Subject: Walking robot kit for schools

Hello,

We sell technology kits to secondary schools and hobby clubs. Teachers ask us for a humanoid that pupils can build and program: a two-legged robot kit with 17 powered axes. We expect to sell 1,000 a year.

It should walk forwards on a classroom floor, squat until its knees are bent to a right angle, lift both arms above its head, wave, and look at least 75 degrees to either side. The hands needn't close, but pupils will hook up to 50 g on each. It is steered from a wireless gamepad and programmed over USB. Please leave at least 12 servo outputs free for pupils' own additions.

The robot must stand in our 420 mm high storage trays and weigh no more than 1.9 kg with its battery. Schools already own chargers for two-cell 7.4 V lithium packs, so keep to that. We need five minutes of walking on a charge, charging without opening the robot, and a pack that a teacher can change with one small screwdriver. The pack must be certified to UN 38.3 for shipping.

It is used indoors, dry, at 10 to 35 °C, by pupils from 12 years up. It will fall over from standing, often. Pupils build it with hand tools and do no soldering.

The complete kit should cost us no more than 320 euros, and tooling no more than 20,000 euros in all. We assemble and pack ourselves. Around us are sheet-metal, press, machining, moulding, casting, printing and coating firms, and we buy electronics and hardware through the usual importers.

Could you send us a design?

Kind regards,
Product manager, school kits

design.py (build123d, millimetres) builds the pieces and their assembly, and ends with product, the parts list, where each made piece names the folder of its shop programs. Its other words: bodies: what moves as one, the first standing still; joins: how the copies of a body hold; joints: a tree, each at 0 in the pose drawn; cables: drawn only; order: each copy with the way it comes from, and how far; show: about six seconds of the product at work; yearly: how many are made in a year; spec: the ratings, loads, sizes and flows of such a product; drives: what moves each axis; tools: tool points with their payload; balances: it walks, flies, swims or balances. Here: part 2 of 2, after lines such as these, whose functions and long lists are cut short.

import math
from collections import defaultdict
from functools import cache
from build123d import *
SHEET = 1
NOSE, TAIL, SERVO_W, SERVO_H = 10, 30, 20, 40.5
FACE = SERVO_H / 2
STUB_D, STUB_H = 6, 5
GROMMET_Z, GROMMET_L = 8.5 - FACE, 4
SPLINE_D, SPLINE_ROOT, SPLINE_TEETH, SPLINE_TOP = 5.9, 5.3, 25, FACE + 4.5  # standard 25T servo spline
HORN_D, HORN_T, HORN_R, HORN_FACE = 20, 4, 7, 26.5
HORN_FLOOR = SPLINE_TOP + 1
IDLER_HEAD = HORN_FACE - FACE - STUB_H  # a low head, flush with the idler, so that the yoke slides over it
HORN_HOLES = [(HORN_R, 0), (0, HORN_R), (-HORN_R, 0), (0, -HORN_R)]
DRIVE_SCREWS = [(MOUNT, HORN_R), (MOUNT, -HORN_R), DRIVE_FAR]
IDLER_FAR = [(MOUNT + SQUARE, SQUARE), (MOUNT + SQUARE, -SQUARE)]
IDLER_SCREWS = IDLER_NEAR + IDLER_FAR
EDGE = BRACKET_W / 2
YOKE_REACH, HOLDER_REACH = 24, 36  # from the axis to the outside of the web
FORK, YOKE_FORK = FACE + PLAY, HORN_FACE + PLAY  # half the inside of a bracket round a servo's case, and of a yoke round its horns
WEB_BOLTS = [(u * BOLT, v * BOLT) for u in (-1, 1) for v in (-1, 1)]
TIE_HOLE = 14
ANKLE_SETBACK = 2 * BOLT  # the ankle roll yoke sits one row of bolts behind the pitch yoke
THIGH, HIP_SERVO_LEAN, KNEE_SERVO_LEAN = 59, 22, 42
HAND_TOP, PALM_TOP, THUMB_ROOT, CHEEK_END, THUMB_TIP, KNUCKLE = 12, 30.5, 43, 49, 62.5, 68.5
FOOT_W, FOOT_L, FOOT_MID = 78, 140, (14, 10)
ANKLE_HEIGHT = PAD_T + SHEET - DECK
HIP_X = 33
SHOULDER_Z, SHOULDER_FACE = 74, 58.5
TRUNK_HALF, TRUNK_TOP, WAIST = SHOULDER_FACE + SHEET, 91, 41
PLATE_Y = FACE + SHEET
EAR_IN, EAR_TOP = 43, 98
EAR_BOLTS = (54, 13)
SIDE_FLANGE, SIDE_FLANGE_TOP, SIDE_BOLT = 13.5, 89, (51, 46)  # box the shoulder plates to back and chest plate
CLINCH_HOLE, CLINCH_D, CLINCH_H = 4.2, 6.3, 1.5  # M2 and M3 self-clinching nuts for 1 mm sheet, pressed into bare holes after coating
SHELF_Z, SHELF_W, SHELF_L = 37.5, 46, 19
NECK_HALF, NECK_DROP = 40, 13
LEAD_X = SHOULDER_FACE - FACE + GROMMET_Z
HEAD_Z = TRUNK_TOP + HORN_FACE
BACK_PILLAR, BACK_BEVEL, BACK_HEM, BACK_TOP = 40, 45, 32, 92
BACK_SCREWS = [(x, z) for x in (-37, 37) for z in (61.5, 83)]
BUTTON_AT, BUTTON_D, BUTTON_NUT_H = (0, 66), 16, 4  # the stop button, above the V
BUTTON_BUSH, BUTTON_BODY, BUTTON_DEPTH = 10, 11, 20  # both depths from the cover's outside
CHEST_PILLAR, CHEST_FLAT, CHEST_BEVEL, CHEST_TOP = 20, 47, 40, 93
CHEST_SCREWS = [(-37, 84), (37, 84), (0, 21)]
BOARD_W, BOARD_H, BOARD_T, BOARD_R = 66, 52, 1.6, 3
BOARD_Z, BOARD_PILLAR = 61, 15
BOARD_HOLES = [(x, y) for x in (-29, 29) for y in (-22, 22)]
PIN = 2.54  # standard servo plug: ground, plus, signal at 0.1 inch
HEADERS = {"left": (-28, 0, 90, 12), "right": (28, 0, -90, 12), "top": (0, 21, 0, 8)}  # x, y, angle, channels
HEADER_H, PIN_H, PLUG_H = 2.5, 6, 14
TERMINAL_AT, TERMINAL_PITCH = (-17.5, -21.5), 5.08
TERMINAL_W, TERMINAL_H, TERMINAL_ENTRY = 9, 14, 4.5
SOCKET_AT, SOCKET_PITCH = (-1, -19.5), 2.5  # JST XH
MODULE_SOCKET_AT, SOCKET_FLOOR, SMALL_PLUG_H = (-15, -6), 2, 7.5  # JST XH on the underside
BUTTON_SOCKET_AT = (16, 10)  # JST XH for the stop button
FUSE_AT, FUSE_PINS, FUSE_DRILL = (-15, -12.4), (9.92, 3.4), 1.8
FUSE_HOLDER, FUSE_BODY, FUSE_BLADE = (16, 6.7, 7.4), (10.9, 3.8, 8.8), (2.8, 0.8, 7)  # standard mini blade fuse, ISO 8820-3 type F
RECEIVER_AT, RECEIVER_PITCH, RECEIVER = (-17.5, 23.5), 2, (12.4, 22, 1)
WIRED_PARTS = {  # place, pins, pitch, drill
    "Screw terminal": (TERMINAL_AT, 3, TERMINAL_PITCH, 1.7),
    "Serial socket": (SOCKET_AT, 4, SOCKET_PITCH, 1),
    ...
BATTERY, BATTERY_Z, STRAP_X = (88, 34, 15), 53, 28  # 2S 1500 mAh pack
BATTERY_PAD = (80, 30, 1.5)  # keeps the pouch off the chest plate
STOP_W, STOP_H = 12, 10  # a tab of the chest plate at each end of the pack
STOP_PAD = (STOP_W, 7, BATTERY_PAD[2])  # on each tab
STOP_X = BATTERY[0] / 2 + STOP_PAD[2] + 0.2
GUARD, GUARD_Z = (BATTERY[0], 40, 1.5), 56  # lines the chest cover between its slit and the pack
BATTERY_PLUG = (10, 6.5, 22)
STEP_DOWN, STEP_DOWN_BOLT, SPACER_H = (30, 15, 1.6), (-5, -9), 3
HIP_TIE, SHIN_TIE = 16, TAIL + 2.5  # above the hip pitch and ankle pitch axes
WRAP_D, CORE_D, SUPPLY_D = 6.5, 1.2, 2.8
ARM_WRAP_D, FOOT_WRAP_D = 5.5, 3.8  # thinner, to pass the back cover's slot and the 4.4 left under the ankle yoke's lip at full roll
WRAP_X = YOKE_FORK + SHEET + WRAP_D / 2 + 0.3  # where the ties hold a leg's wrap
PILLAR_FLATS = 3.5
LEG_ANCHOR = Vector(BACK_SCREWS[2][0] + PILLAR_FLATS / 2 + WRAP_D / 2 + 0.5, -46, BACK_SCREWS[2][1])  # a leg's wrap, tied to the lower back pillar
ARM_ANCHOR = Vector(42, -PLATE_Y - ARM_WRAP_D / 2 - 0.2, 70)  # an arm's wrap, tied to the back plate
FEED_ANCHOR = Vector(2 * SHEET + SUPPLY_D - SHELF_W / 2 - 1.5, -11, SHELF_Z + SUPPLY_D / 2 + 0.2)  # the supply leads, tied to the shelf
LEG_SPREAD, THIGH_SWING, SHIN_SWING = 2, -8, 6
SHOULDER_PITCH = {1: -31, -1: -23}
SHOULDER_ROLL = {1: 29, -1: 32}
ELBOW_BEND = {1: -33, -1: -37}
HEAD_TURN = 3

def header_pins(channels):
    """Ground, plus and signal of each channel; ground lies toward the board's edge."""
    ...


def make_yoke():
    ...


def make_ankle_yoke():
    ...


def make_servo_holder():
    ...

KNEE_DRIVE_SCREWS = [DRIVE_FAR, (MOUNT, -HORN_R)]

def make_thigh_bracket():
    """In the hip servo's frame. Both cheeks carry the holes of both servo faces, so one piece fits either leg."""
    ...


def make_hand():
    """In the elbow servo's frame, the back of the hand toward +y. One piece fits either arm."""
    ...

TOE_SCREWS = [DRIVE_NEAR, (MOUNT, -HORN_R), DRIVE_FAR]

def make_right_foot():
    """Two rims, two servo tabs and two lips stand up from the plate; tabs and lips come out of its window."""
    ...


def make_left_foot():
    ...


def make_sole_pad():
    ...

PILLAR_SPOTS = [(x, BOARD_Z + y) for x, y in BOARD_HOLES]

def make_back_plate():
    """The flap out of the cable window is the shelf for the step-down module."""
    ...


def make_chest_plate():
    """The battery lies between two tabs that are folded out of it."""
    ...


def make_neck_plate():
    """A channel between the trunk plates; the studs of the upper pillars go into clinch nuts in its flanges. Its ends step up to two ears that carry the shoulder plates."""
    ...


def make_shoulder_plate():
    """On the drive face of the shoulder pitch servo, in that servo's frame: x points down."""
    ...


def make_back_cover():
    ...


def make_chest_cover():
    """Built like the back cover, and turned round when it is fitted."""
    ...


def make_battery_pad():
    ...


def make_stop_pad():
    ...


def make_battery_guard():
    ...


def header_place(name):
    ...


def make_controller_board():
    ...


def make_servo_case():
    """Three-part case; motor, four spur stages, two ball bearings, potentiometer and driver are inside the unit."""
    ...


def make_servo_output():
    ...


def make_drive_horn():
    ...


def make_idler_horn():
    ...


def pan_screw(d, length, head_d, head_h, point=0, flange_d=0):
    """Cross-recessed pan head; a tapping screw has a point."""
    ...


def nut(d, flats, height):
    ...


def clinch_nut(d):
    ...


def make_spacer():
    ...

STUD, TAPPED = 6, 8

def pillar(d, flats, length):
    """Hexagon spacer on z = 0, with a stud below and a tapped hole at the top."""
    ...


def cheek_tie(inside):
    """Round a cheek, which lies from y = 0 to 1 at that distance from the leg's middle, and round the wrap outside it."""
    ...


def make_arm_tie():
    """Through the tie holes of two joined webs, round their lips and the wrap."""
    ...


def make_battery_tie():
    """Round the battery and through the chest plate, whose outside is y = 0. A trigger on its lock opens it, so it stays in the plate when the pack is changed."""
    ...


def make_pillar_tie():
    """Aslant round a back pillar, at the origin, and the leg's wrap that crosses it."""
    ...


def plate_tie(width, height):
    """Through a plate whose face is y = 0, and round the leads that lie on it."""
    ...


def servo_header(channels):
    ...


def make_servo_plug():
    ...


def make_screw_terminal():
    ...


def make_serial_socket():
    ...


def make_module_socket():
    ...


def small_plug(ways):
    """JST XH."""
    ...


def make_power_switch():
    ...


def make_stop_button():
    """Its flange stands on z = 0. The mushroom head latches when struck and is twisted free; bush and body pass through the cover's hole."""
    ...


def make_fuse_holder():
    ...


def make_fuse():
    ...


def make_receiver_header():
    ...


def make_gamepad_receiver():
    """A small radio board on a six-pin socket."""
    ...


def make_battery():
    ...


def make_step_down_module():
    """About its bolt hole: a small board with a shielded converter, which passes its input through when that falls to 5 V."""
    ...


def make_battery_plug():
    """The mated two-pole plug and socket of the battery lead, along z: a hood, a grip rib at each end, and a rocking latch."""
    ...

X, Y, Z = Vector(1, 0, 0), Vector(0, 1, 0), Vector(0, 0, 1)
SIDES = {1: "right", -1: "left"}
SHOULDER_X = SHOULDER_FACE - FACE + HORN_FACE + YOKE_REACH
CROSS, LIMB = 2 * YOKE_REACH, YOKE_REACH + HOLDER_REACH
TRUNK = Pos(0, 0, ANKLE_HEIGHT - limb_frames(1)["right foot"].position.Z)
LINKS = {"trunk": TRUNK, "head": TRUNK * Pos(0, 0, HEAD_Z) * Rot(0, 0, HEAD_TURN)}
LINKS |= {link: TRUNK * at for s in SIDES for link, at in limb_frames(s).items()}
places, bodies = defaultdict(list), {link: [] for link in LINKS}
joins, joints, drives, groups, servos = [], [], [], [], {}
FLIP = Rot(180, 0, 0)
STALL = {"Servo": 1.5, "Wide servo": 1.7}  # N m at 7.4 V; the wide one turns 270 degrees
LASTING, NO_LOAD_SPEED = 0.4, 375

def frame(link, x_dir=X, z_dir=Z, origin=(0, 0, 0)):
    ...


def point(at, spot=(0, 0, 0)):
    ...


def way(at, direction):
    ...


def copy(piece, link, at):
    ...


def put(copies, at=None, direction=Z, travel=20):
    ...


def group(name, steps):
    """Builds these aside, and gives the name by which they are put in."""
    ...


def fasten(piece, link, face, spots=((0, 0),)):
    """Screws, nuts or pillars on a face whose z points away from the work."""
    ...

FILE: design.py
def servo(joint, kind, case_link, case, horn_link, horn, idler=True):
    """A servo with its drive horn pressed on and its idler screwed captive, as a group. The horn's frame has its x through a screw hole."""
    unit = [copy(f"{kind} case", case_link, case), copy(f"{kind} output", horn_link, horn)]
    drive_horn = copy("Drive horn", horn_link, horn)
    joins.append([drive_horn, unit[1], "press"])
    drives.append({"joint": joint, "by": unit, "rated": LASTING * STALL[kind], "peak": STALL[kind], "speed": NO_LOAD_SPEED, "brake": False})
    servos[joint] = (case_link, case, horn_link, horn)
    steps = [put(unit), put(drive_horn, horn)]
    if idler:
        steps += [put(copy("Idler horn", horn_link, horn * FLIP), horn * FLIP), fasten("Idler screw", case_link, case * FLIP * Pos(0, 0, FACE + STUB_H))]
    return group(f"{joint} servo", steps)


def case_screws(joint, drive=DRIVE_SCREWS, idler=IDLER_SCREWS):
    link, case = servos[joint][:2]
    outside = PLATE_Y if link == "trunk" else FORK + SHEET
    return [fasten("Tapping screw", link, face * Pos(0, 0, outside), spots) for face, spots in ((case, drive), (case * FLIP, idler)) if spots]


def horn_screws(joint, idler=True):
    link, horn = servos[joint][2:]
    faces, inside = ((horn, horn * FLIP), YOKE_FORK) if idler else ((horn,), HORN_FACE)
    steps = [fasten("Tapping screw", link, face * Pos(0, 0, inside + SHEET), HORN_HOLES) for face in faces]
    return steps + [fasten("Horn screw", link, horn * Pos(0, 0, HORN_FLOOR))]


def clinch(piece, plate, inside, spots=((0, 0),)):
    """Nuts pressed into a flange of the trunk."""
    nuts = [copy(piece, "trunk", inside * Pos(*spot)) for spot in spots]
    joins.extend([clinched, plate, "press"] for clinched in nuts)
    return put(nuts, inside, Z, 10)


def web_to_web(name, link, first, first_at, second, second_at):
    """A yoke and a second bracket, bolted back to back; the screws' heads lie in the yoke."""
    seam = first_at * Plane((YOKE_REACH, 0, 0), x_dir=Y, z_dir=X).location
    steps = [put(copy(first, link, first_at)), put(copy(second, link, second_at), seam)]
    steps += [fasten("Bolt", link, seam * FLIP * Pos(0, 0, SHEET), WEB_BOLTS), fasten("Nut", link, seam * Pos(0, 0, SHEET), WEB_BOLTS)]
    return group(name, steps)


def hinge(name, on, moves, axis, now, low, high):
    """low and high count from the straight, hanging limb; now is where the joint stands. The controller keeps limbs out of each other's way."""
    joints.append({"name": name, "type": "hinge", "on": on, "moves": moves, "at": point(LINKS[moves]), "axis": way(LINKS[moves], axis), "range": [low - now, high - now]})


def tie(piece, link, at, bracket):
    joins.append([name := copy(piece, link, at), bracket, "tie"])
    return {"put": [name], "in_place": "tied"}


def last(piece):
    return f"{piece}-{len(places[piece])}"


def leg(s):
    """Builds one leg from the foot up. Gives its hip roll servo, the steps that hang it on the trunk, and its ties."""
    side = SIDES[s]
    hip, thigh, shin, ankle, foot = (f"{side} {link}" for link in ("hip", "thigh", "shin", "ankle", "foot"))
    hip_roll, hip_pitch, knee, ankle_pitch, ankle_roll = (f"{side} {joint}" for joint in ("hip roll", "hip pitch", "knee", "ankle pitch", "ankle roll"))
    hinge(hip_roll, "trunk", hip, -s * Y, LEG_SPREAD, -12, 60)
    hinge(hip_pitch, hip, thigh, X, THIGH_SWING, -75, 85)
    hinge(knee, thigh, shin, -X, THIGH_SWING - SHIN_SWING, -80, 110)  # the yoke's lip meets the servo at 81 past straight
    hinge(ankle_pitch, shin, ankle, X, -SHIN_SWING, -60, 118)
    hinge(ankle_roll, ankle, foot, s * Y, LEG_SPREAD, -20, 60)

    hip_roll_yoke, hip_pitch_yoke = frame(hip, -Z, Y), frame(hip, Z, s * X, (0, 0, -CROSS))
    knee_yoke, holder = frame(shin, -Z, s * X), frame(shin, Z, s * X, (0, 0, -LIMB))
    ankle_pitch_yoke, ankle_roll_yoke = frame(ankle, -Z, s * X), frame(ankle, Z, Y, (0, -ANKLE_SETBACK, -CROSS))
    hip_tail, knee_tail = (-Z).rotate(Axis.X, HIP_SERVO_LEAN), Z.rotate(Axis.X, -KNEE_SERVO_LEAN)
    hip_case, knee_case, foot_case = frame(thigh, hip_tail, s * X), frame(thigh, knee_tail, s * X, (0, 0, -THIGH)), frame(foot, s * X, Y)
    bracket = frame(thigh, hip_tail, X)

    plate = copy(f"{side.capitalize()} foot", foot, LINKS[foot])
    pads = [copy("Sole pad", foot, LINKS[foot] * Pos(s * FOOT_MID[0], FOOT_MID[1], -ANKLE_HEIGHT) * Rot(0, 0, turn)) for turn in (0, 180)]
    joins.extend([pad, plate, "glue"] for pad in pads)
    steps = [put(plate), put(pads, LINKS[foot], -Z), put(servo(ankle_roll, "Servo", foot, foot_case, ankle, ankle_roll_yoke), LINKS[foot], Z, 40)]
    steps += case_screws(ankle_roll, [(x, -s * y) for x, y in TOE_SCREWS])
    steps += [put(web_to_web(f"{ankle} cross", ankle, "Yoke", ankle_pitch_yoke, "Ankle yoke", ankle_roll_yoke), LINKS[ankle], Z, 40), *horn_screws(ankle_roll)]

    shin_steps = [put(web_to_web(f"{shin} frame", shin, "Yoke", knee_yoke, "Servo holder", holder))]
    shin_steps += [put(servo(ankle_pitch, "Servo", shin, holder, ankle, ankle_pitch_yoke), holder, -X, 40), *case_screws(ankle_pitch)]
    steps += [put(group(shin, shin_steps), LINKS[ankle], Z, 40), *horn_screws(ankle_pitch)]
    ties = [tie("Shin tie", shin, holder * Plane((SHIN_TIE, 0, FORK), x_dir=Y, z_dir=X).location, last("Servo holder"))]

    thigh_steps = [put(copy("Thigh bracket", thigh, bracket))]
    thigh_steps += [put(servo(knee, "Wide servo", thigh, knee_case, shin, knee_yoke), knee_case, -X, 40), *case_screws(knee, [(x, -s * y) for x, y in KNEE_DRIVE_SCREWS], IDLER_FAR)]
    thigh_steps += [put(servo(hip_pitch, "Servo", thigh, hip_case, hip, hip_pitch_yoke), hip_case, -X, 40), *case_screws(hip_pitch, idler=IDLER_FAR)]
    steps += [put(group(thigh, thigh_steps), LINKS[shin], Z, 40), *horn_screws(knee)]

    steps += [put(web_to_web(f"{hip} cross", hip, "Yoke", hip_roll_yoke, "Yoke", hip_pitch_yoke), LINKS[hip], Z, 40), *horn_screws(hip_pitch)]
    ties.append(tie("Hip tie", hip, hip_pitch_yoke * Plane((HIP_TIE, 0, YOKE_FORK), x_dir=Y, z_dir=X).location, last("Yoke")))
    hip_servo = servo(hip_roll, "Servo", "trunk", frame("trunk", Z, Y, (s * HIP_X, 0, 0)), hip, hip_roll_yoke)
    return hip_servo, [put(group(f"{side} leg", steps), LINKS[hip], -Z, 40), *horn_screws(hip_roll)], ties


def arm(s):
    """Builds one arm from the hand up. Gives the steps that fit its shoulder servo, those that hang it on the trunk, and its tie."""
    side = SIDES[s]
    shoulder, upper_arm, forearm = (f"{side} {link}" for link in ("shoulder", "upper arm", "forearm"))
    pitch, roll, elbow = (f"{side} {joint}" for joint in ("shoulder pitch", "shoulder roll", "elbow"))
    hinge(pitch, "trunk", shoulder, X, SHOULDER_PITCH[s], -70, 200)
    hinge(roll, shoulder, upper_arm, -s * Y, SHOULDER_ROLL[s], -5, 175)
    hinge(elbow, upper_arm, forearm, -s * Y, ELBOW_BEND[s], -90, 90)

    centre = SHOULDER_FACE - FACE
    pitch_case = frame("trunk", -Z, s * X, (s * centre, 0, SHOULDER_Z))
    pitch_horn = frame(shoulder, Y + Z, s * X, (s * (centre - SHOULDER_X), 0, 0))
    shoulder_yoke, holder = frame(shoulder, -s * X, Y), frame(upper_arm, -Z, Y)
    elbow_yoke, elbow_case = frame(upper_arm, Z, Y, (0, 0, -LIMB)), frame(forearm, -Z, Y)

    hand_steps = [put(copy("Hand", forearm, frame(forearm, -Z, -s * Y))), put(servo(elbow, "Servo", forearm, elbow_case, upper_arm, elbow_yoke), elbow_case, -X, 40)]
    hand = group(forearm, hand_steps + case_screws(elbow, idler=IDLER_FAR))
    steps = [put(web_to_web(f"{upper_arm} frame", upper_arm, "Yoke", elbow_yoke, "Servo holder", holder))]
    ties = [tie("Arm tie", upper_arm, frame(upper_arm, -Z, -s * Y, (0, TIE_HOLE, -HOLDER_REACH)), last("Servo holder"))]
    steps += [put(servo(roll, "Servo", upper_arm, holder, shoulder, shoulder_yoke), holder, -X, 40), *case_screws(roll)]
    steps += [put(hand, LINKS[upper_arm], -Z, 40), *horn_screws(elbow)]

    plate = copy("Shoulder plate", "trunk", pitch_case)
    seats = [frame("trunk", X, v * Y, (s * SIDE_BOLT[0], v * PLATE_Y, SIDE_BOLT[1])) for v in (1, -1)]
    mount_steps = [put(plate), *(clinch("Clinch nut", plate, seat * Pos(0, 0, -2 * SHEET) * FLIP) for seat in seats)]
    mount_steps += [put(servo(pitch, "Wide servo", "trunk", pitch_case, shoulder, pitch_horn, idler=False), pitch_case, -Z), *case_screws(pitch, idler=())]
    bolts = [(s * EAR_BOLTS[0], v * EAR_BOLTS[1]) for v in (-1, 1)]
    mount = [put(group(f"{shoulder} mount", mount_steps), pitch_case, Z, 60), *(fasten("Bolt", "trunk", seat) for seat in seats)]
    mount += [fasten("Long bolt", "trunk", TRUNK * Pos(0, 0, EAR_TOP - 2 * SHEET) * FLIP, bolts), fasten("Nut", "trunk", TRUNK * Pos(0, 0, EAR_TOP), bolts)]
    hang = [put(copy("Yoke", shoulder, shoulder_yoke), pitch_horn), *horn_screws(pitch, idler=False)]
    hang += [put(group(f"{side} arm", steps), shoulder_yoke, -X, 40), *horn_screws(roll)]
    return mount, hang, ties


def plate_face(y, outward):
    """A face of the trunk at y that looks along outward; spots on it are (x, z), with x turned round on those that look forward."""
    return frame("trunk", -outward * X, outward * Y, (0, y, 0))


BOARD = plate_face(-PLATE_Y - BOARD_PILLAR, -1) * Pos(0, BOARD_Z)
MODULE_SOCKET = BOARD * Pos(*MODULE_SOCKET_AT) * FLIP
BUTTON_SOCKET = BOARD * Pos(*BUTTON_SOCKET_AT, BOARD_T)
BUTTON = plate_face(-PLATE_Y - BACK_PILLAR - SHEET, -1) * Pos(*BUTTON_AT)
# Both plugs of the pack hang close to the trunk on short leads, clear of the left arm, which comes in to x = -73
BALANCE_AT = frame("trunk", X, Z, (-40, 35, 18))
PLUG_AT = frame("trunk", Z, Vector(-1, 5, 0), (-64.5, 4, 35))
LEG_JOINTS, ARM_JOINTS = ("hip roll", "hip pitch", "knee", "ankle pitch", "ankle roll"), ("elbow", "shoulder roll")
CHANNELS = {f"{side} {joint}": (side, k if s < 0 else 11 - k) for s, side in SIDES.items() for k, joint in (*enumerate(LEG_JOINTS, 3), *enumerate(ARM_JOINTS, 9))}
CHANNELS |= {"left shoulder pitch": ("top", 0), "head yaw": ("top", 7), "right shoulder pitch": ("top", 6)}


def plug_place(joint):
    header, channel = CHANNELS[joint]
    return BOARD * header_place(header) * Pos(*header_pins(HEADERS[header][3])[3 * channel + 1], HEADER_H)


def trunk_and_limbs():
    """The order of assembly of the whole robot."""
    hinge("head yaw", "trunk", "head", Z, HEAD_TURN, -90, 90)
    hip_servos, leg_steps, leg_ties = zip(*map(leg, SIDES))
    mounts, arm_steps, arm_ties = zip(*map(arm, SIDES))
    back, chest = plate_face(-PLATE_Y, -1), plate_face(PLATE_Y, 1)
    upper = lambda spots: [p for p in spots if p[1] > TRUNK_TOP - NECK_DROP]
    lower = lambda spots: [p for p in spots if p not in upper(spots)]

    def behind(face, sheets, spots):
        return face * Pos(0, 0, -sheets * SHEET) * FLIP, [(x, -y) for x, y in spots]

    def pillars(piece, nut_piece, face, spots):
        return [fasten(piece, "trunk", face, spots), fasten(nut_piece, "trunk", *behind(face, 1, spots))]

    # The head servo stands on its horn: the output is fast to the neck plate, and the case turns
    head_horn = frame("trunk", X, -Z, (0, 0, HEAD_Z))
    neck = [put(neck_plate := copy("Neck plate", "trunk", TRUNK))]
    for piece, face, spots in (("Clinch nut", chest, CHEST_SCREWS), ("Clinch nut", back, BACK_SCREWS), ("M3 clinch nut", back, PILLAR_SPOTS)):
        neck.append(clinch(piece, neck_plate, *behind(face, 2, upper(spots))))
    neck.append(put(servo("head yaw", "Servo", "head", frame("head", Y, -Z), "trunk", head_horn, idler=False), TRUNK))
    neck = group("neck", neck + horn_screws("head yaw", idler=False))

    chest_plate, pad = copy("Chest plate", "trunk", TRUNK), copy("Battery pad", "trunk", chest * Pos(0, BATTERY_Z))
    battery = copy("Battery", "trunk", chest * Pos(0, BATTERY_Z, BATTERY_PAD[2]))
    front = [put(chest_plate), *pillars("Chest pillar", "Nut", chest, lower(CHEST_SCREWS)), put(pad, chest)]
    for s in SIDES:
        stop = frame("trunk", Z, -s * X, (s * STOP_X, FACE + STOP_H - STOP_PAD[1] / 2, BATTERY_Z))
        front.append(put(copy("Stop pad", "trunk", stop), stop))
        joins.append([last("Stop pad"), chest_plate, "glue"])
    front.append(put(battery, chest))
    front += [tie("Battery tie", "trunk", frame("trunk", Z, -X, (s * STRAP_X, PLATE_Y, BATTERY_Z)), battery) for s in SIDES]
    joins.extend([[pad, chest_plate, "glue"], *([f"Battery tie-{k}", chest_plate, "tie"] for k in (1, 2))])

    shelf = TRUNK * Pos(*STEP_DOWN_BOLT, SHELF_Z)
    steps = [put(back_plate := copy("Back plate", "trunk", TRUNK)), put(copy("Spacer", "trunk", shelf), shelf), put(copy("Step-down module", "trunk", shelf * Pos(0, 0, SPACER_H)), shelf)]
    steps += [fasten("Module screw", "trunk", shelf * Pos(0, 0, -SHEET) * FLIP), fasten("M3 nut", "trunk", shelf * Pos(0, 0, SPACER_H + STEP_DOWN[2]))]
    steps += pillars("Board pillar", "M3 nut", back, lower(PILLAR_SPOTS)) + pillars("Back pillar", "Nut", back, lower(BACK_SCREWS))
    anchors = dict(zip((-1, 1), bodies["trunk"][-4:-2]))  # the two lower back pillars
    steps += [put(neck, TRUNK, Y, 60), fasten("Board pillar", "trunk", back, upper(PILLAR_SPOTS)), fasten("Back pillar", "trunk", back, upper(BACK_SCREWS))]
    for hip_servo, side in zip(hip_servos, SIDES.values()):
        steps += [put(hip_servo, TRUNK, -Z, 50), *case_screws(f"{side} hip roll", drive=())]
    # The chest plate drops over the hip horns onto the servos and the neck flange, and is screwed from outside
    steps += [put(group("chest", front), TRUNK, Y), fasten("Chest pillar", "trunk", chest, upper(CHEST_SCREWS))]
    for side in SIDES.values():
        steps += case_screws(f"{side} hip roll", idler=())
    for part in (*mounts, *leg_steps, *arm_steps):
        steps += part

    board = copy("Controller board", "trunk", BOARD)
    headers = {name: copy("Top header" if name == "top" else "Side header", "trunk", BOARD * header_place(name)) for name in HEADERS}
    parts = [*headers.values(), *(copy(piece, "trunk", BOARD * Pos(*WIRED_PARTS[piece][0], BOARD_T)) for piece in ("Screw terminal", "Serial socket", "Power switch", "Receiver header", "Button socket"))]
    socket, module_plug = copy("Module socket", "trunk", MODULE_SOCKET), copy("Module plug", "trunk", MODULE_SOCKET * Pos(0, 0, SOCKET_FLOOR))
    holder, fuse = copy("Fuse holder", "trunk", BOARD * Pos(*FUSE_AT, BOARD_T)), copy("Fuse", "trunk", BOARD * Pos(*FUSE_AT, BOARD_T + FUSE_HOLDER[2]))
    joins.extend([*([part, board, "solder"] for part in (*parts, holder, socket)), [module_plug, socket, "press"], [fuse, holder, "press"]])
    controller = group("controller", [put(board), put([*parts, holder], BOARD), put(fuse, BOARD), put(socket, MODULE_SOCKET), put(module_plug, MODULE_SOCKET)])
    steps += [put(controller, BOARD, Z, 40), fasten("Board screw", "trunk", BOARD * Pos(0, 0, BOARD_T), BOARD_HOLES)]
    receiver = copy("Gamepad receiver", "trunk", BOARD * Pos(*RECEIVER_AT, BOARD_T + HEADER_H))
    joins.append([receiver, last("Receiver header"), "press"])  # this and all plugs hold by spring contacts and pull off by hand
    button_plug = copy("Button plug", "trunk", BUTTON_SOCKET * Pos(0, 0, SOCKET_FLOOR))
    joins.append([button_plug, last("Button socket"), "press"])
    plugs = [copy("Servo plug", "trunk", plug_place(joint)) for joint in CHANNELS]
    joins.extend([plug, headers[header], "press"] for plug, (header, _) in zip(plugs, CHANNELS.values()))
    # The arm leads are first threaded through the back cover's side slots. With the arms swung back, the cover slides out along their wraps and
    # hangs 50 mm off while the plugs go on and the wraps are tied to the trunk; it then slides home. It opens the same way, and pulls on no plug
    steps += [put(plug, BOARD) for plug in (receiver, *plugs, button_plug)]
    steps.append(tie("Feed tie", "trunk", frame("trunk", X, -Y, (FEED_ANCHOR.X, FEED_ANCHOR.Y, SHELF_Z)), back_plate))
    for s in SIDES:
        steps.append(tie("Pillar tie", "trunk", frame("trunk", s * X, Y + Z, (s * BACK_SCREWS[2][0], LEG_ANCHOR.Y, LEG_ANCHOR.Z)), anchors[s]))
        steps.append(tie("Plate tie", "trunk", frame("trunk", Z, X, (s * ARM_ANCHOR.X, -PLATE_Y, ARM_ANCHOR.Z)), back_plate))

    back_cover = copy("Back cover", "trunk", TRUNK * Pos(0, -PLATE_Y - BACK_PILLAR - SHEET, 0))
    chest_cover = copy("Chest cover", "trunk", TRUNK * Rot(0, 0, 180) * Pos(0, -PLATE_Y - CHEST_PILLAR - SHEET, 0))
    guard = copy("Battery guard", "trunk", chest * Pos(0, GUARD_Z, CHEST_PILLAR) * FLIP)
    joins.append([guard, chest_cover, "glue"])
    lined = group("chest cover", [put(chest_cover), put(guard, chest, -Z, CHEST_PILLAR + 5)])
    button_steps = [put(copy("Stop button", "trunk", BUTTON), BUTTON, Z, BUTTON_DEPTH + 5), fasten("Button nut", "trunk", BUTTON * Pos(0, 0, -SHEET) * FLIP)]
    buttoned = group("back cover", [put(back_cover), *button_steps])
    for cover, face, stand_off, screws in ((buttoned, back, BACK_PILLAR, BACK_SCREWS), (lined, chest, CHEST_PILLAR, CHEST_SCREWS)):
        steps += [put(cover, face, Z, stand_off + 10), fasten("Cover screw", "trunk", face * Pos(0, 0, stand_off + SHEET), screws)]
    steps += [step for ties in leg_ties + arm_ties for step in ties]
    steps += [put(copy("Battery plug", "trunk", PLUG_AT), TRUNK, -Z, 15), put(copy("Small plug", "trunk", BALANCE_AT), TRUNK, -Z, 15)]
    return groups + steps

order = trunk_and_limbs()

# ---------------------------------------------------------------- cables
# Rails:
#   battery, 7.4 V, 1500 mAh 45C (67 A), cut off at 60 A: red and black thin-wall leads of 2.5 mm2, keyed latching plug, the screw terminal's
#     first two ways, and a plug-in 30 A blade fuse. With the chest cover off and its two ties released the pack lifts out, and is charged
#     through that plug, its protection and its thermistor. The balance lead only senses the cells, and is fused inside the pack;
#   servo rail, 7.4 V: the battery through two P-channel MOSFETs back to back (2 milliohm each), which the slide switch turns on.
#     Its command runs through the stop button's break contact, so a pulled plug stops the robot too.
#     Off, stopped, or with the leads swapped, they cut all drives. The 17 servos take 12 A walking and 20 A at their rated torque; all stalled
#     they ask 51 A, of which the path's 45 milliohm lets 39 A flow. The fuse bears that for seconds, and opens if they stay blocked;
#   5 V, 0.3 A in use: step-down module on the shelf. Its branch leaves between those two MOSFETs, through a small third one, a 1 A resettable
#     fuse and the socket under the board. Its output enters the terminal's third way; a diode and 220 uF feed the buzzer and the 3.3 V regulator;
#   3.3 V, 0.15 A: processor, motion memory, serial socket, and the gamepad receiver, which plugs onto the board. It holds down to 4.8 V at the
#     MOSFETs; a nearly empty pack (6.6 V) keeps 5 V there with all servos stalled.
# Each servo holds its own motor driver and potentiometer and has no brake. Its three-core 22 AWG lead (ground, plus at 3 A stalled, pulse)
# ends on the channel that CHANNELS gives. Leg and arm leads run in spiral wrap, which is tied to the trunk ahead of their plugs;
# those of head and shoulder pitch drop in from above.
# Servo headers are the usual open ones: the black core goes toward the board's edge. Plus is in the middle, and 1.5 kilohm in each pulse line
# holds a plug that is turned round or set a row off to 3.2 mA into the processor's pin.

# Routes are for the right side: (link, x, y, z) in that link's frame.
ARM_WRAP_X = EDGE + ARM_WRAP_D / 2 + 0.2
FOOT_WRAP_Z = SERVO_W / 2 + FOOT_WRAP_D / 2 + 0.05
FOOT_WRAP = [("foot", x, -13, FOOT_WRAP_Z) for x in (-8, 8, 14, 20)] + [("foot", 29, -13, 14.5)]
LEG_WRAP = [FOOT_WRAP[-1], ("foot", 40, -12, 22), ("ankle", 46, -20, -13)]
LEG_WRAP += [("shin", 45, -13, -59), ("shin", 37, -5, -43), ("shin", WRAP_X, 0, SHIN_TIE - LIMB), ("shin", 37, 7, -9), ("thigh", 43, 16, -42), ("thigh", 41, 11, -13)]
LEG_WRAP += [("hip", WRAP_X, 0, HIP_TIE - CROSS), ("hip", 35, -22, -20), ("trunk", 59, -47, -1), ("trunk", 44, -49, 26), ("trunk", *LEG_ANCHOR - 14 * Z), ("trunk", *LEG_ANCHOR + 6 * Z)]
ARM_WRAP = [("upper arm", ARM_WRAP_X, 21, -HOLDER_REACH), ("upper arm", ARM_WRAP_X, 9, -HOLDER_REACH), ("upper arm", 19, -8, -33), ("upper arm", 21, -27, -28)]
ARM_WRAP += [("upper arm", 13, -44, -19), ("upper arm", -4, -50, -15), ("trunk", 76, -39, 73), ("trunk", 67, -33.3, 70.5), ("trunk", 59.5, -30.75, 70), ("trunk", 52, -28, 70)]
ARM_WRAP += [("trunk", *ARM_ANCHOR + 2 * X), ("trunk", *ARM_ANCHOR - 2 * X)]
LEG_INTO_BACK = [("trunk", 40, -51, 73), ("trunk", 33, -57, 73.5)]
ARM_INTO_BACK = [("trunk", 36, -29, 71.5), ("trunk", 36, -39, 74), ("trunk", 35.5, -49, 78.5), ("trunk", 32, -56.5, 81)]
LOOSE_LEADS = {  # from the grommet to where the lead joins its wrap, and the wrap's point there
    "ankle roll": ([("foot", -18.6, -12, 5), ("foot", -15, -12.5, 10.5), *FOOT_WRAP[:-1]], 0),
    "ankle pitch": ([("ankle", -12, -4, -17.5), ("ankle", -11, -15, -15), ("ankle", 2, -23, -13), ("ankle", 23, -22, -12), ("shin", 39, -16, -62)], 4),
    "knee": ([("shin", -7, -20, -12), ("shin", 7, -24, -14), ("shin", 24, -19, -16), ("shin", 36, -8, -17), ("shin", 39, 4, -10)], 7),
    "hip pitch": ([("thigh", -11.5, -10, 15.5), ("thigh", -9, -19, 11), ("thigh", -2, -26, 6), ("thigh", 11, -29, 4), ("thigh", 25, -21, 6), ("hip", 32, -6, -39)], 9),
    "hip roll": ([("trunk", 37, -12, -18.5), ("trunk", 45, -13, -16), ("trunk", 49, -17, -7), ("trunk", 47, -29, 3), ("trunk", 44, -42, 14)], 12),
    "elbow": ([("upper arm", 14, -10, -45), ("upper arm", 17, 2, -45), ("upper arm", 17, 27, -47), ("upper arm", 16, 33, -42), ("upper arm", 15, 28, -36)], 0),  # its loop pays out as the forearm swings outward
    "shoulder roll": ([("upper arm", 1, -16, 19.5), ("upper arm", 4, -27, 17), ("upper arm", 9, -37, 4), ("upper arm", 7, -47, -9)], 5),
}
PITCH_LEAD = [("trunk", LEAD_X - 1, -4, 93), ("trunk", 23, -11, 95), ("trunk", 17, -18, 98.5), ("trunk", 8, -24, 99.5), ("trunk", 3, -29, 93)]
HEAD_LEAD = [("head", 3, -22, 13), ("head", 12, -28, 9), ("head", 17, -31, 0), ("trunk", 14, -29, 104), ("trunk", 7, -28, 96)]
UNDER_ROOF = [("trunk", 3, -35, 89), ("trunk", 9, -45, 88.5), ("trunk", 18, -52, 86), ("trunk", 18, -58, 83)]
PACK_END, PACK_Y = BATTERY[0] / 2, PLATE_Y + BATTERY_PAD[2] + BATTERY[2] / 2  # both leads of the pack pass its end stop and leave under the chest cover's hem
PACK_LEAD = [("trunk", *spot) for spot in ((PACK_END, PACK_Y, 64.5), (52.5, 30, 58.5), (49.5, 32.5, 35.5), (55, 32.5, 28.5), (62, 29.5, 27), (67, 23.5, 30.5))]
BALANCE_LEAD = [("trunk", *spot) for spot in ((PACK_END, PACK_Y + 3, 48), (48.5, 33, 44.5), (46.5, 32, 37), (43, 33, 33.5))]
FEED_LEAD = [("trunk", *spot) for spot in ((55.5, -13.5, 35), (46.5, -13, 35.5), (34.5, -2, 38.5), (25, -3, 39.5))]
FEED_LEAD += [("trunk", -FEED_ANCHOR.X, *tuple(FEED_ANCHOR)[1:]), *(("trunk", *spot) for spot in ((19.5, -20, 39), (19.5, -24, 36), (19, -28.5, 25), (19.5, -35.5, 22.5), (20, -42, 27)))]
MODULE_LEAD = [("trunk", *spot) for spot in ((14.5, -5, 52), (8, 0, 62), (-2, -1, 63), (-11, -8, 57), (-15, -18, 55))]  # a loop, so that the board lifts off
LOGIC_LEAD = [("trunk", *spot) for spot in ((12, -14.5, 47), (4, -20, 46), (-6, -25, 37), (-11, -29, 27), (-12.4, -36, 23.5), (-12.4, -42, 28))]
BUTTON_LEAD = [("trunk", *spot) for spot in ((-10, -50, 63), (-10.5, -50.5, 57.5), (-5.5, -50.5, 52), (1.5, -50.5, 47.5), (9, -52, 47), (14.5, -54.5, 51.5), (16, -56.5, 59.5), (16, -55.5, 68))]  # a loop, so that the back cover can hang off
PLUG_BEND = 4.5


def route(s, spots):
    """A right-hand route on side s, as (link, point in the product)."""
    links = [link if link in LINKS else f"{SIDES[s]} {link}" for link, *_ in spots]
    return [(link, Vector(point(LINKS[link], (s * x, y, z)))) for link, (_, x, y, z) in zip(links, spots)]


def headings(path, first=None, final=None):
    runs = [(b - a).normalized() for (_, a), (_, b) in zip(path, path[1:])]
    return [Vector(first or runs[0]), *((a + b).normalized() for a, b in zip(runs, runs[1:])), Vector(final or runs[-1])]


def cable(d, finish, path, ways):
    return {"d": d, "finish": finish, "through": [[link, [round(v, 2) for v in spot], [round(v, 3) for v in heading]] for (link, spot), heading in zip(path, ways)]}


def cores(d, colours, path, ways, start, end, steps=None):
    """Wires side by side. start and end go from the middle of the row to its first wire; between them, or over the first steps, the row twists evenly."""
    sides = [Vector(start).normalized()]
    for heading in ways[1:]:
        sides.append((sides[-1] - heading * sides[-1].dot(heading)).normalized())
    twist = math.degrees(math.atan2(sides[-1].cross(Vector(end)).dot(ways[-1]), sides[-1].dot(Vector(end))))
    steps = steps or len(path) - 2
    sides = [side.rotate(Axis((0, 0, 0), heading), twist * min(k / steps, 1)) * d * (len(colours) - 1) / 2 for k, (side, heading) in enumerate(zip(sides, ways))]
    sides[0], sides[-1] = Vector(start), Vector(end)
    rows = [1 - 2 * k / (len(colours) - 1) for k in range(len(colours))]
    return [cable(d, f"{colour} plastic", [(link, spot + side * row) for (link, spot), side in zip(path, sides)], ways) for colour, row in zip(colours, rows)]


def servo_lead(joint, between, arrives):
    """From the grommet along between to the plug, which it reaches going the way arrives."""
    link, case = servos[joint][:2]
    plug = plug_place(joint)
    top = Vector(point(plug, (0, 0, PLUG_H)))
    path = [(link, Vector(point(case, (-NOSE - GROMMET_L, 0, GROMMET_Z)))), *between, ("trunk", top - (Y + arrives) * PLUG_BEND), ("trunk", top), ("trunk", top + Y * (PLUG_H - PIN_H))]
    ways = headings(path, way(case, -X))
    ways[-3:-1] = arrives, Y
    plus = "red" if joint.endswith(("knee", "shoulder pitch")) else "black"
    return cores(CORE_D, ("black", plus, "white"), path, ways, way(case, CORE_D * Y), way(plug, PIN * Y))


def harness(s):
    side, leg_wrap, arm_wrap = SIDES[s], route(s, LEG_WRAP), route(s, ARM_WRAP)
    wires = [cable(d, "black plastic", wrap, headings(wrap)) for d, wrap in ((WRAP_D, leg_wrap), (ARM_WRAP_D, arm_wrap), (FOOT_WRAP_D, route(s, FOOT_WRAP)))]
    for joint, (loose, joins_at) in LOOSE_LEADS.items():
        wrap, inside = (leg_wrap, LEG_INTO_BACK) if joint in LEG_JOINTS else (arm_wrap, ARM_INTO_BACK)
        wires += servo_lead(f"{side} {joint}", route(s, loose) + wrap[joins_at:] + route(s, inside), -Z)
    return wires + servo_lead(f"{side} shoulder pitch", route(s, PITCH_LEAD + UNDER_ROOF), -s * X)


def supply_wires():
    """Battery to plug, plug to terminal, the pack's balance lead, the step-down module's supply, its output to the terminal, and the stop button's lead."""
    end = lambda at, spot: [("trunk", Vector(point(at, spot)))]
    terminal = lambda ways: end(BOARD, (TERMINAL_AT[0] + ways * TERMINAL_PITCH, TERMINAL_AT[1], BOARD_T + TERMINAL_ENTRY))
    module = lambda y: end(TRUNK, (STEP_DOWN_BOLT[0] + STEP_DOWN[0] - 9, STEP_DOWN_BOLT[1] + y, SHELF_Z + SPACER_H + STEP_DOWN[2]))
    along, poles, contact = Vector(way(PLUG_AT, Z)), way(PLUG_AT, BATTERY_PLUG[0] / 4 * X), (0, 0, PIN_H - SOCKET_FLOOR)
    pack = route(-1, PACK_LEAD) + end(PLUG_AT, (0, 0, BATTERY_PLUG[2] / 2))
    feed = end(PLUG_AT, (0, 0, -BATTERY_PLUG[2] / 2)) + route(-1, FEED_LEAD) + terminal(-0.5)
    balance = route(-1, BALANCE_LEAD) + end(BALANCE_AT, contact)
    supply = module(4.5) + route(1, MODULE_LEAD) + end(MODULE_SOCKET * Pos(0, 0, SOCKET_FLOOR), contact)
    logic = module(-4.5) + route(1, LOGIC_LEAD) + terminal(1)
    stop = end(BUTTON, (-BUTTON_BODY / 2, 0, -BUTTON_BUSH - 3)) + route(1, BUTTON_LEAD) + end(BUTTON_SOCKET * Pos(0, 0, SOCKET_FLOOR), contact)
    wires = cores(SUPPLY_D, ("red", "black"), pack, headings(pack, -X, -along), Z * SUPPLY_D / 2, poles)
    wires += cores(SUPPLY_D, ("red", "black"), feed, headings(feed, -along, Z), poles, -X * TERMINAL_PITCH / 2, 5)
    wires += cores(CORE_D, ("red", "white", "black"), balance, headings(balance, -X, -Z), Z * CORE_D, -X * SOCKET_PITCH)
    wires += cores(CORE_D, ("red", "black"), supply, headings(supply, Z, -Y), -Y * SOCKET_PITCH / 2, -X * SOCKET_PITCH / 2)
    wires += cores(CORE_D, ("white", "black"), stop, headings(stop, -X, Y), Z * CORE_D / 2, X * SOCKET_PITCH / 2)
    return wires + [cable(1.6, "red plastic", logic, headings(logic, Z, Z))]


cables = harness(1) + harness(-1) + servo_lead("head yaw", route(1, HEAD_LEAD + UNDER_ROOF), -X) + supply_wires()

if __name__ == "__main__":
    assembly = Compound(children=[
        places["Back plate"][0] * make_back_plate(),  # Back plate-1
        places["Chest plate"][0] * make_chest_plate(),  # Chest plate-1
        places["Neck plate"][0] * make_neck_plate(),  # Neck plate-1
        places["Back cover"][0] * make_back_cover(),  # Back cover-1
        places["Chest cover"][0] * make_chest_cover(),  # Chest cover-1
        places["Right foot"][0] * make_right_foot(),  # Right foot-1
        places["Left foot"][0] * make_left_foot(),  # Left foot-1
        places["Controller board"][0] * make_controller_board(),  # Controller board-1
        places["Battery pad"][0] * make_battery_pad(),  # Battery pad-1
        places["Battery guard"][0] * make_battery_guard(),  # Battery guard-1
        *[at * make_shoulder_plate() for at in places["Shoulder plate"]],  # Shoulder plate
        *[at * make_yoke() for at in places["Yoke"]],  # Yoke
        *[at * make_ankle_yoke() for at in places["Ankle yoke"]],  # Ankle yoke
        *[at * make_servo_holder() for at in places["Servo holder"]],  # Servo holder
        *[at * make_thigh_bracket() for at in places["Thigh bracket"]],  # Thigh bracket
        *[at * make_hand() for at in places["Hand"]],  # Hand
        *[at * make_sole_pad() for at in places["Sole pad"]],  # Sole pad
        *[at * make_stop_pad() for at in places["Stop pad"]],  # Stop pad
        *[at * make_servo_case() for at in places["Servo case"]],  # Servo case
        *[at * make_servo_output() for at in places["Servo output"]],  # Servo output
        *[at * make_servo_case() for at in places["Wide servo case"]],  # Wide servo case
        *[at * make_servo_output() for at in places["Wide servo output"]],  # Wide servo output
        *[at * make_drive_horn() for at in places["Drive horn"]],  # Drive horn
        *[at * make_idler_horn() for at in places["Idler horn"]],  # Idler horn
        *[at * pan_screw(3, 6, 5.6, 2.4) for at in places["Horn screw"]],  # Horn screw
        *[at * pan_screw(3, 6, 5.2, IDLER_HEAD, 1.5, 7) for at in places["Idler screw"]],  # Idler screw
        *[at * pan_screw(2, 5, 3.3, 1.3, 1.6) for at in places["Tapping screw"]],  # Tapping screw
        *[at * pan_screw(2, 5, 4, 1.6) for at in places["Bolt"]],  # Bolt
        *[at * pan_screw(2, 8, 4, 1.6) for at in places["Long bolt"]],  # Long bolt
        *[at * pan_screw(2, 5, 4, 1.6) for at in places["Cover screw"]],  # Cover screw
        *[at * pan_screw(3, 8, 5.6, 2.4) for at in places["Board screw"]],  # Board screw
        *[at * pan_screw(3, 10, 5.6, 2.4) for at in places["Module screw"]],  # Module screw
        *[at * nut(2, 4, 1.6) for at in places["Nut"]],  # Nut
        *[at * clinch_nut(2) for at in places["Clinch nut"]],  # Clinch nut
        *[at * clinch_nut(3) for at in places["M3 clinch nut"]],  # M3 clinch nut
        *[at * nut(3, 5.5, 2.4) for at in places["M3 nut"]],  # M3 nut
        *[at * pillar(2, PILLAR_FLATS, BACK_PILLAR) for at in places["Back pillar"]],  # Back pillar
        *[at * pillar(2, PILLAR_FLATS, CHEST_PILLAR) for at in places["Chest pillar"]],  # Chest pillar
        *[at * pillar(3, 5.5, BOARD_PILLAR) for at in places["Board pillar"]],  # Board pillar
        *[at * servo_header(12) for at in places["Side header"]],  # Side header
        places["Top header"][0] * servo_header(8),  # Top header-1
        *[at * make_servo_plug() for at in places["Servo plug"]],  # Servo plug
        places["Screw terminal"][0] * make_screw_terminal(),  # Screw terminal-1
        places["Serial socket"][0] * make_serial_socket(),  # Serial socket-1
        places["Module socket"][0] * make_module_socket(),  # Module socket-1
        places["Module plug"][0] * small_plug(2),  # Module plug-1
        places["Small plug"][0] * small_plug(3),  # Small plug-1
        places["Fuse holder"][0] * make_fuse_holder(),  # Fuse holder-1
        places["Fuse"][0] * make_fuse(),  # Fuse-1
        places["Spacer"][0] * make_spacer(),  # Spacer-1
        places["Power switch"][0] * make_power_switch(),  # Power switch-1
        places["Stop button"][0] * make_stop_button(),  # Stop button-1
        places["Button nut"][0] * nut(BUTTON_D, 19, BUTTON_NUT_H),  # Button nut-1
        places["Button socket"][0] * make_module_socket(),  # Button socket-1
        places["Button plug"][0] * small_plug(2),  # Button plug-1
        places["Receiver header"][0] * make_receiver_header(),  # Receiver header-1
        places["Gamepad receiver"][0] * make_gamepad_receiver(),  # Gamepad receiver-1
        places["Step-down module"][0] * make_step_down_module(),  # Step-down module-1
        places["Battery"][0] * make_battery(),  # Battery-1
        places["Battery plug"][0] * make_battery_plug(),  # Battery plug-1
        *[at * make_battery_tie() for at in places["Battery tie"]],  # Battery tie
        *[at * cheek_tie(YOKE_FORK) for at in places["Hip tie"]],  # Hip tie
        *[at * cheek_tie(FORK) for at in places["Shin tie"]],  # Shin tie
        *[at * make_arm_tie() for at in places["Arm tie"]],  # Arm tie
        *[at * make_pillar_tie() for at in places["Pillar tie"]],  # Pillar tie
        *[at * plate_tie(ARM_WRAP_D + 0.4, ARM_WRAP_D) for at in places["Plate tie"]],  # Plate tie
        places["Feed tie"][0] * plate_tie(SHELF_W + 2 * FEED_ANCHOR.X, SUPPLY_D),  # Feed tie-1
    ])


def sheet_piece(name):
    return {"folder": name.lower().replace(" ", "_"), "material": "aluminium 5052-H32", "finish": "white paint"}


def thread(male, d, pitch, start, end):
    return {"male": male, "d": d, "pitch": pitch, "from": [0, 0, start], "to": [0, 0, end]}


def bought_pillar(material, finish, d, pitch, length, grams):
    threads = [thread(True, d, pitch, 0, -STUD), thread(False, d, pitch, length, length - TAPPED)]
    return {"bought": f"{material} hexagon pillar M{d} x {length}, male and female", "material": material, "finish": finish, "grams": grams, "threads": threads}


def servo_unit(kind, name):
    return {
        f"{kind} case": {"bought": name, "material": "PA6-GF30", "finish": "#2b2d30 plastic", "grams": 56},
        f"{kind} output": {"bought": name, "material": "brass", "finish": "brass", "grams": 2, "threads": [thread(False, 3, 0.5, SPLINE_TOP, SPLINE_TOP - 7)]},
    }


def on_both_sides(moves):
    return {f"{side} {joint}": angle for side in SIDES.values() for joint, angle in moves.items()}


SWAY, LEAN, KNEE_GIVE, KNEE_LIFT, STEP = 10, 14, 25, 35, 8


def crouch(side, angle, swing=0):
    """Folds one leg and swings it forward, with its sole kept level."""
    return {f"{side} hip pitch": angle + swing - THIGH_SWING, f"{side} knee": 2 * angle - THIGH_SWING + SHIN_SWING, f"{side} ankle pitch": angle - swing + SHIN_SWING}


def weight_on(standing, free, lean=0):
    """Rolls the weight over one foot; the legs stay parallel."""
    return {f"{standing} hip roll": lean - SWAY, f"{standing} ankle roll": -SWAY, f"{free} hip roll": SWAY - lean, f"{free} ankle roll": SWAY}


def stride(front, rear):
    """One foot lifted ahead of the other, the trunk leaning over the rear one, the arms swinging against the legs."""
    legs = weight_on(rear, front, LEAN) | crouch(front, KNEE_LIFT, STEP) | crouch(rear, KNEE_GIVE)
    return legs | {f"{front} shoulder pitch": -10, f"{rear} shoulder pitch": 70}


FEET_TOGETHER = crouch("right", KNEE_GIVE) | crouch("left", KNEE_GIVE)
REST = {joint["name"]: 0 for joint in joints}
SHEET_PIECES = ("Back plate", "Chest plate", "Neck plate", "Shoulder plate", "Back cover", "Chest cover", "Yoke", "Ankle yoke", "Servo holder", "Thigh bracket", "Hand", "Right foot", "Left foot")
TIE = {"bought": "nylon cable tie 1.8 x 150", "material": "PA6", "finish": "black plastic", "grams": 0.2, "flexible": True}

product = {
    "name": "17-axis servo biped",
    "yearly": 1000,
    "pieces": {
        **{name: sheet_piece(name) for name in SHEET_PIECES},
        "Sole pad": {"folder": "sole_pad", "material": "rubber", "finish": "black rubber"},
        "Battery pad": {"folder": "battery_pad", "material": "rubber", "finish": "black rubber"},
        "Stop pad": {"folder": "stop_pad", "material": "rubber", "finish": "black rubber"},
        "Battery guard": {"folder": "battery_guard", "material": "PC", "finish": "black plastic"},
        "Controller board": {"folder": "controller_board", "material": "FR4", "finish": "red plastic"},
        **servo_unit("Servo", "digital double-shaft hobby servo LD-2015, 7.4 V, 1.5 N m, 180 degrees"),
        **servo_unit("Wide servo", "digital double-shaft hobby servo LD-2701, 7.4 V, 1.7 N m, 270 degrees"),
        "Drive horn": {"bought": "round 25T drive horn, 20 mm", "material": "PA6", "finish": "black plastic", "grams": 1.3},
        "Idler horn": {"bought": "round idler horn, 20 mm, with an index notch", "material": "PA6", "finish": "black plastic", "grams": 1},
        "Horn screw": {"bought": "ISO7045 M3x6", "finish": "blackened steel"},
        "Idler screw": {"bought": "flanged low-head tapping screw 3 x 6", "material": "steel", "finish": "nickel", "grams": 0.5, "threads": [thread(True, 3, -1.1, 0, -6)]},
        "Tapping screw": {"bought": "small pan-head tapping screw PA 2 x 5", "material": "steel", "finish": "nickel", "grams": 0.15, "threads": [thread(True, 2, -0.9, 0, -5)]},
        "Bolt": {"bought": "ISO7045 M2x5", "finish": "nickel"},
        "Long bolt": {"bought": "ISO7045 M2x8", "finish": "nickel"},
        "Cover screw": {"bought": "ISO7045 M2x5", "finish": "nickel"},
        "Board screw": {"bought": "ISO7045 M3x8", "finish": "nickel"},
        "Module screw": {"bought": "ISO7045 M3x10", "finish": "nickel"},
        "Nut": {"bought": "ISO4032 M2", "finish": "nickel"},
        "Clinch nut": {"bought": "self-clinching nut S-M2-1, knurled", "material": "steel", "finish": "zinc steel", "grams": 0.4, "threads": [thread(False, 2, 0.4, -SHEET, CLINCH_H)]},
        "M3 clinch nut": {"bought": "self-clinching nut S-M3-1, knurled", "material": "steel", "finish": "zinc steel", "grams": 0.3, "threads": [thread(False, 3, 0.5, -SHEET, CLINCH_H)]},
        "M3 nut": {"bought": "ISO4032 M3", "finish": "nickel"},
        "Back pillar": bought_pillar("brass", "brass", 2, 0.4, BACK_PILLAR, 3.6),
        "Chest pillar": bought_pillar("brass", "brass", 2, 0.4, CHEST_PILLAR, 1.8),
        "Board pillar": bought_pillar("nylon", "white plastic", 3, 0.5, BOARD_PILLAR, 0.5),
        "Side header": {"bought": "pin header 3 x 12, 2.54 mm, 3 A a pin", "material": "brass", "finish": "black plastic", "grams": 2.4},
        "Top header": {"bought": "pin header 3 x 8, 2.54 mm, 3 A a pin", "material": "brass", "finish": "black plastic", "grams": 1.6},
        "Receiver header": {"bought": "pin header 1 x 6, 2 mm", "material": "brass", "finish": "black plastic", "grams": 0.3},
        "Gamepad receiver": {"bought": "2.4 GHz gamepad receiver module, 3.3 V, on a six-pin socket", "finish": "green plastic", "grams": 1.5},
        "Servo plug": {"bought": "three-pin servo plug, 2.54 mm, 3 A, with its lead", "finish": "black plastic", "grams": 0.6},
        "Screw terminal": {"bought": "screw terminal, 3 ways, 5.08 mm, 30 A, for 4 mm2", "finish": "#2f74c8 plastic", "grams": 5},
        "Serial socket": {"bought": "JST XH socket, 4 pins, right angle", "finish": "white plastic", "grams": 0.5},
        "Module socket": {"bought": "JST XH socket, 2 pins, upright", "finish": "white plastic", "grams": 0.3},
        "Module plug": {"bought": "JST XH plug, 2 pins, on its cable", "finish": "white plastic", "grams": 0.2},
        "Fuse holder": {"bought": "board holder for a mini blade fuse, 30 A", "finish": "black plastic", "grams": 1.5},
        "Fuse": {"bought": "mini blade fuse 30 A 32 V, ISO 8820-3", "finish": "green plastic", "grams": 0.6},
        "Small plug": {"bought": "JST XH plug, 3 pins, on its cable", "finish": "white plastic", "grams": 0.3},
        "Spacer": {"bought": "nylon spacer 3.2 x 7 x 3", "material": "PA6", "finish": "white plastic", "grams": 0.1},
        "Power switch": {"bought": "slide switch, single pole, 30 V 2 A", "finish": "nickel", "grams": 2},
        "Stop button": {"bought": "short latching stop button for a 16 mm hole, twist to release, one break contact, with its lead", "material": "PA6", "finish": "red plastic", "grams": 12, "threads": [thread(True, BUTTON_D, 1, 0, -BUTTON_BUSH)]},
        "Button nut": {"bought": "nut M16 x 1 of the stop button", "material": "PA6", "finish": "black plastic", "grams": 1, "threads": [thread(False, BUTTON_D, 1, 0, BUTTON_NUT_H)]},
        "Button socket": {"bought": "JST XH socket, 2 pins, upright", "finish": "white plastic", "grams": 0.3},
        "Button plug": {"bought": "JST XH plug, 2 pins, on the stop button's lead", "finish": "white plastic", "grams": 0.2},
        "Step-down module": {"bought": "step-down converter module RPM5.0-2.0 on its carrier board, 3 to 17 V in, 5 V 2 A out", "finish": "green plastic", "grams": 4},
        "Battery": {"bought": "lithium-polymer battery pack 7.4 V 1500 mAh 45C, with 60 A protection, thermistor and fused balance lead", "finish": "black plastic", "grams": 92},
        "Battery plug": {"bought": "two-pole latching plug and socket on the battery cable, 30 A, 60 A for 10 s", "finish": "black plastic", "grams": 5},
        "Battery tie": TIE | {"bought": "releasable nylon cable tie 3.6 x 150", "finish": "white plastic", "grams": 0.7},
        "Hip tie": TIE,
        "Shin tie": TIE,
        "Arm tie": TIE,
        "Pillar tie": TIE,
        "Plate tie": TIE,
        "Feed tie": TIE,
    },
    "bodies": bodies,
    "joins": joins,
    "joints": joints,
    "drives": drives,
    # The hands don't close; the payload is what may be hooked on them
    "tools": [{"on": f"Hand-{k}", "at": point(LINKS[f"{side} forearm"], (0, 0, -KNUCKLE)), "payload_kg": 0.05} for k, side in enumerate(SIDES.values(), 1)],
    "balances": True,
    "cables": cables,
    "order": order,
    "show": [
        {"move": FEET_TOGETHER | weight_on("left", "right"), "seconds": 0.7},
        {"move": stride("right", "left") | {"head yaw": -30}, "seconds": 0.6},
        {"move": weight_on("left", "right") | crouch("right", KNEE_GIVE, STEP) | crouch("left", KNEE_GIVE, -STEP), "seconds": 0.5},
        {"move": weight_on("right", "left"), "seconds": 0.8},
        {"move": stride("left", "right") | {"head yaw": 30}, "seconds": 0.6},
        {"move": FEET_TOGETHER | weight_on("right", "left"), "seconds": 0.5},
        {"move": REST | crouch("right", 45) | crouch("left", 45) | on_both_sides({"shoulder pitch": 115, "elbow": -25}), "seconds": 0.9},
        {"move": REST | on_both_sides({"shoulder roll": 105, "elbow": 75}) | {"head yaw": 60}, "seconds": 1},
        {"move": REST, "seconds": 0.9},
    ],
    "spec": {"grams": 1700, "volts": 7.4},  # with the battery
}
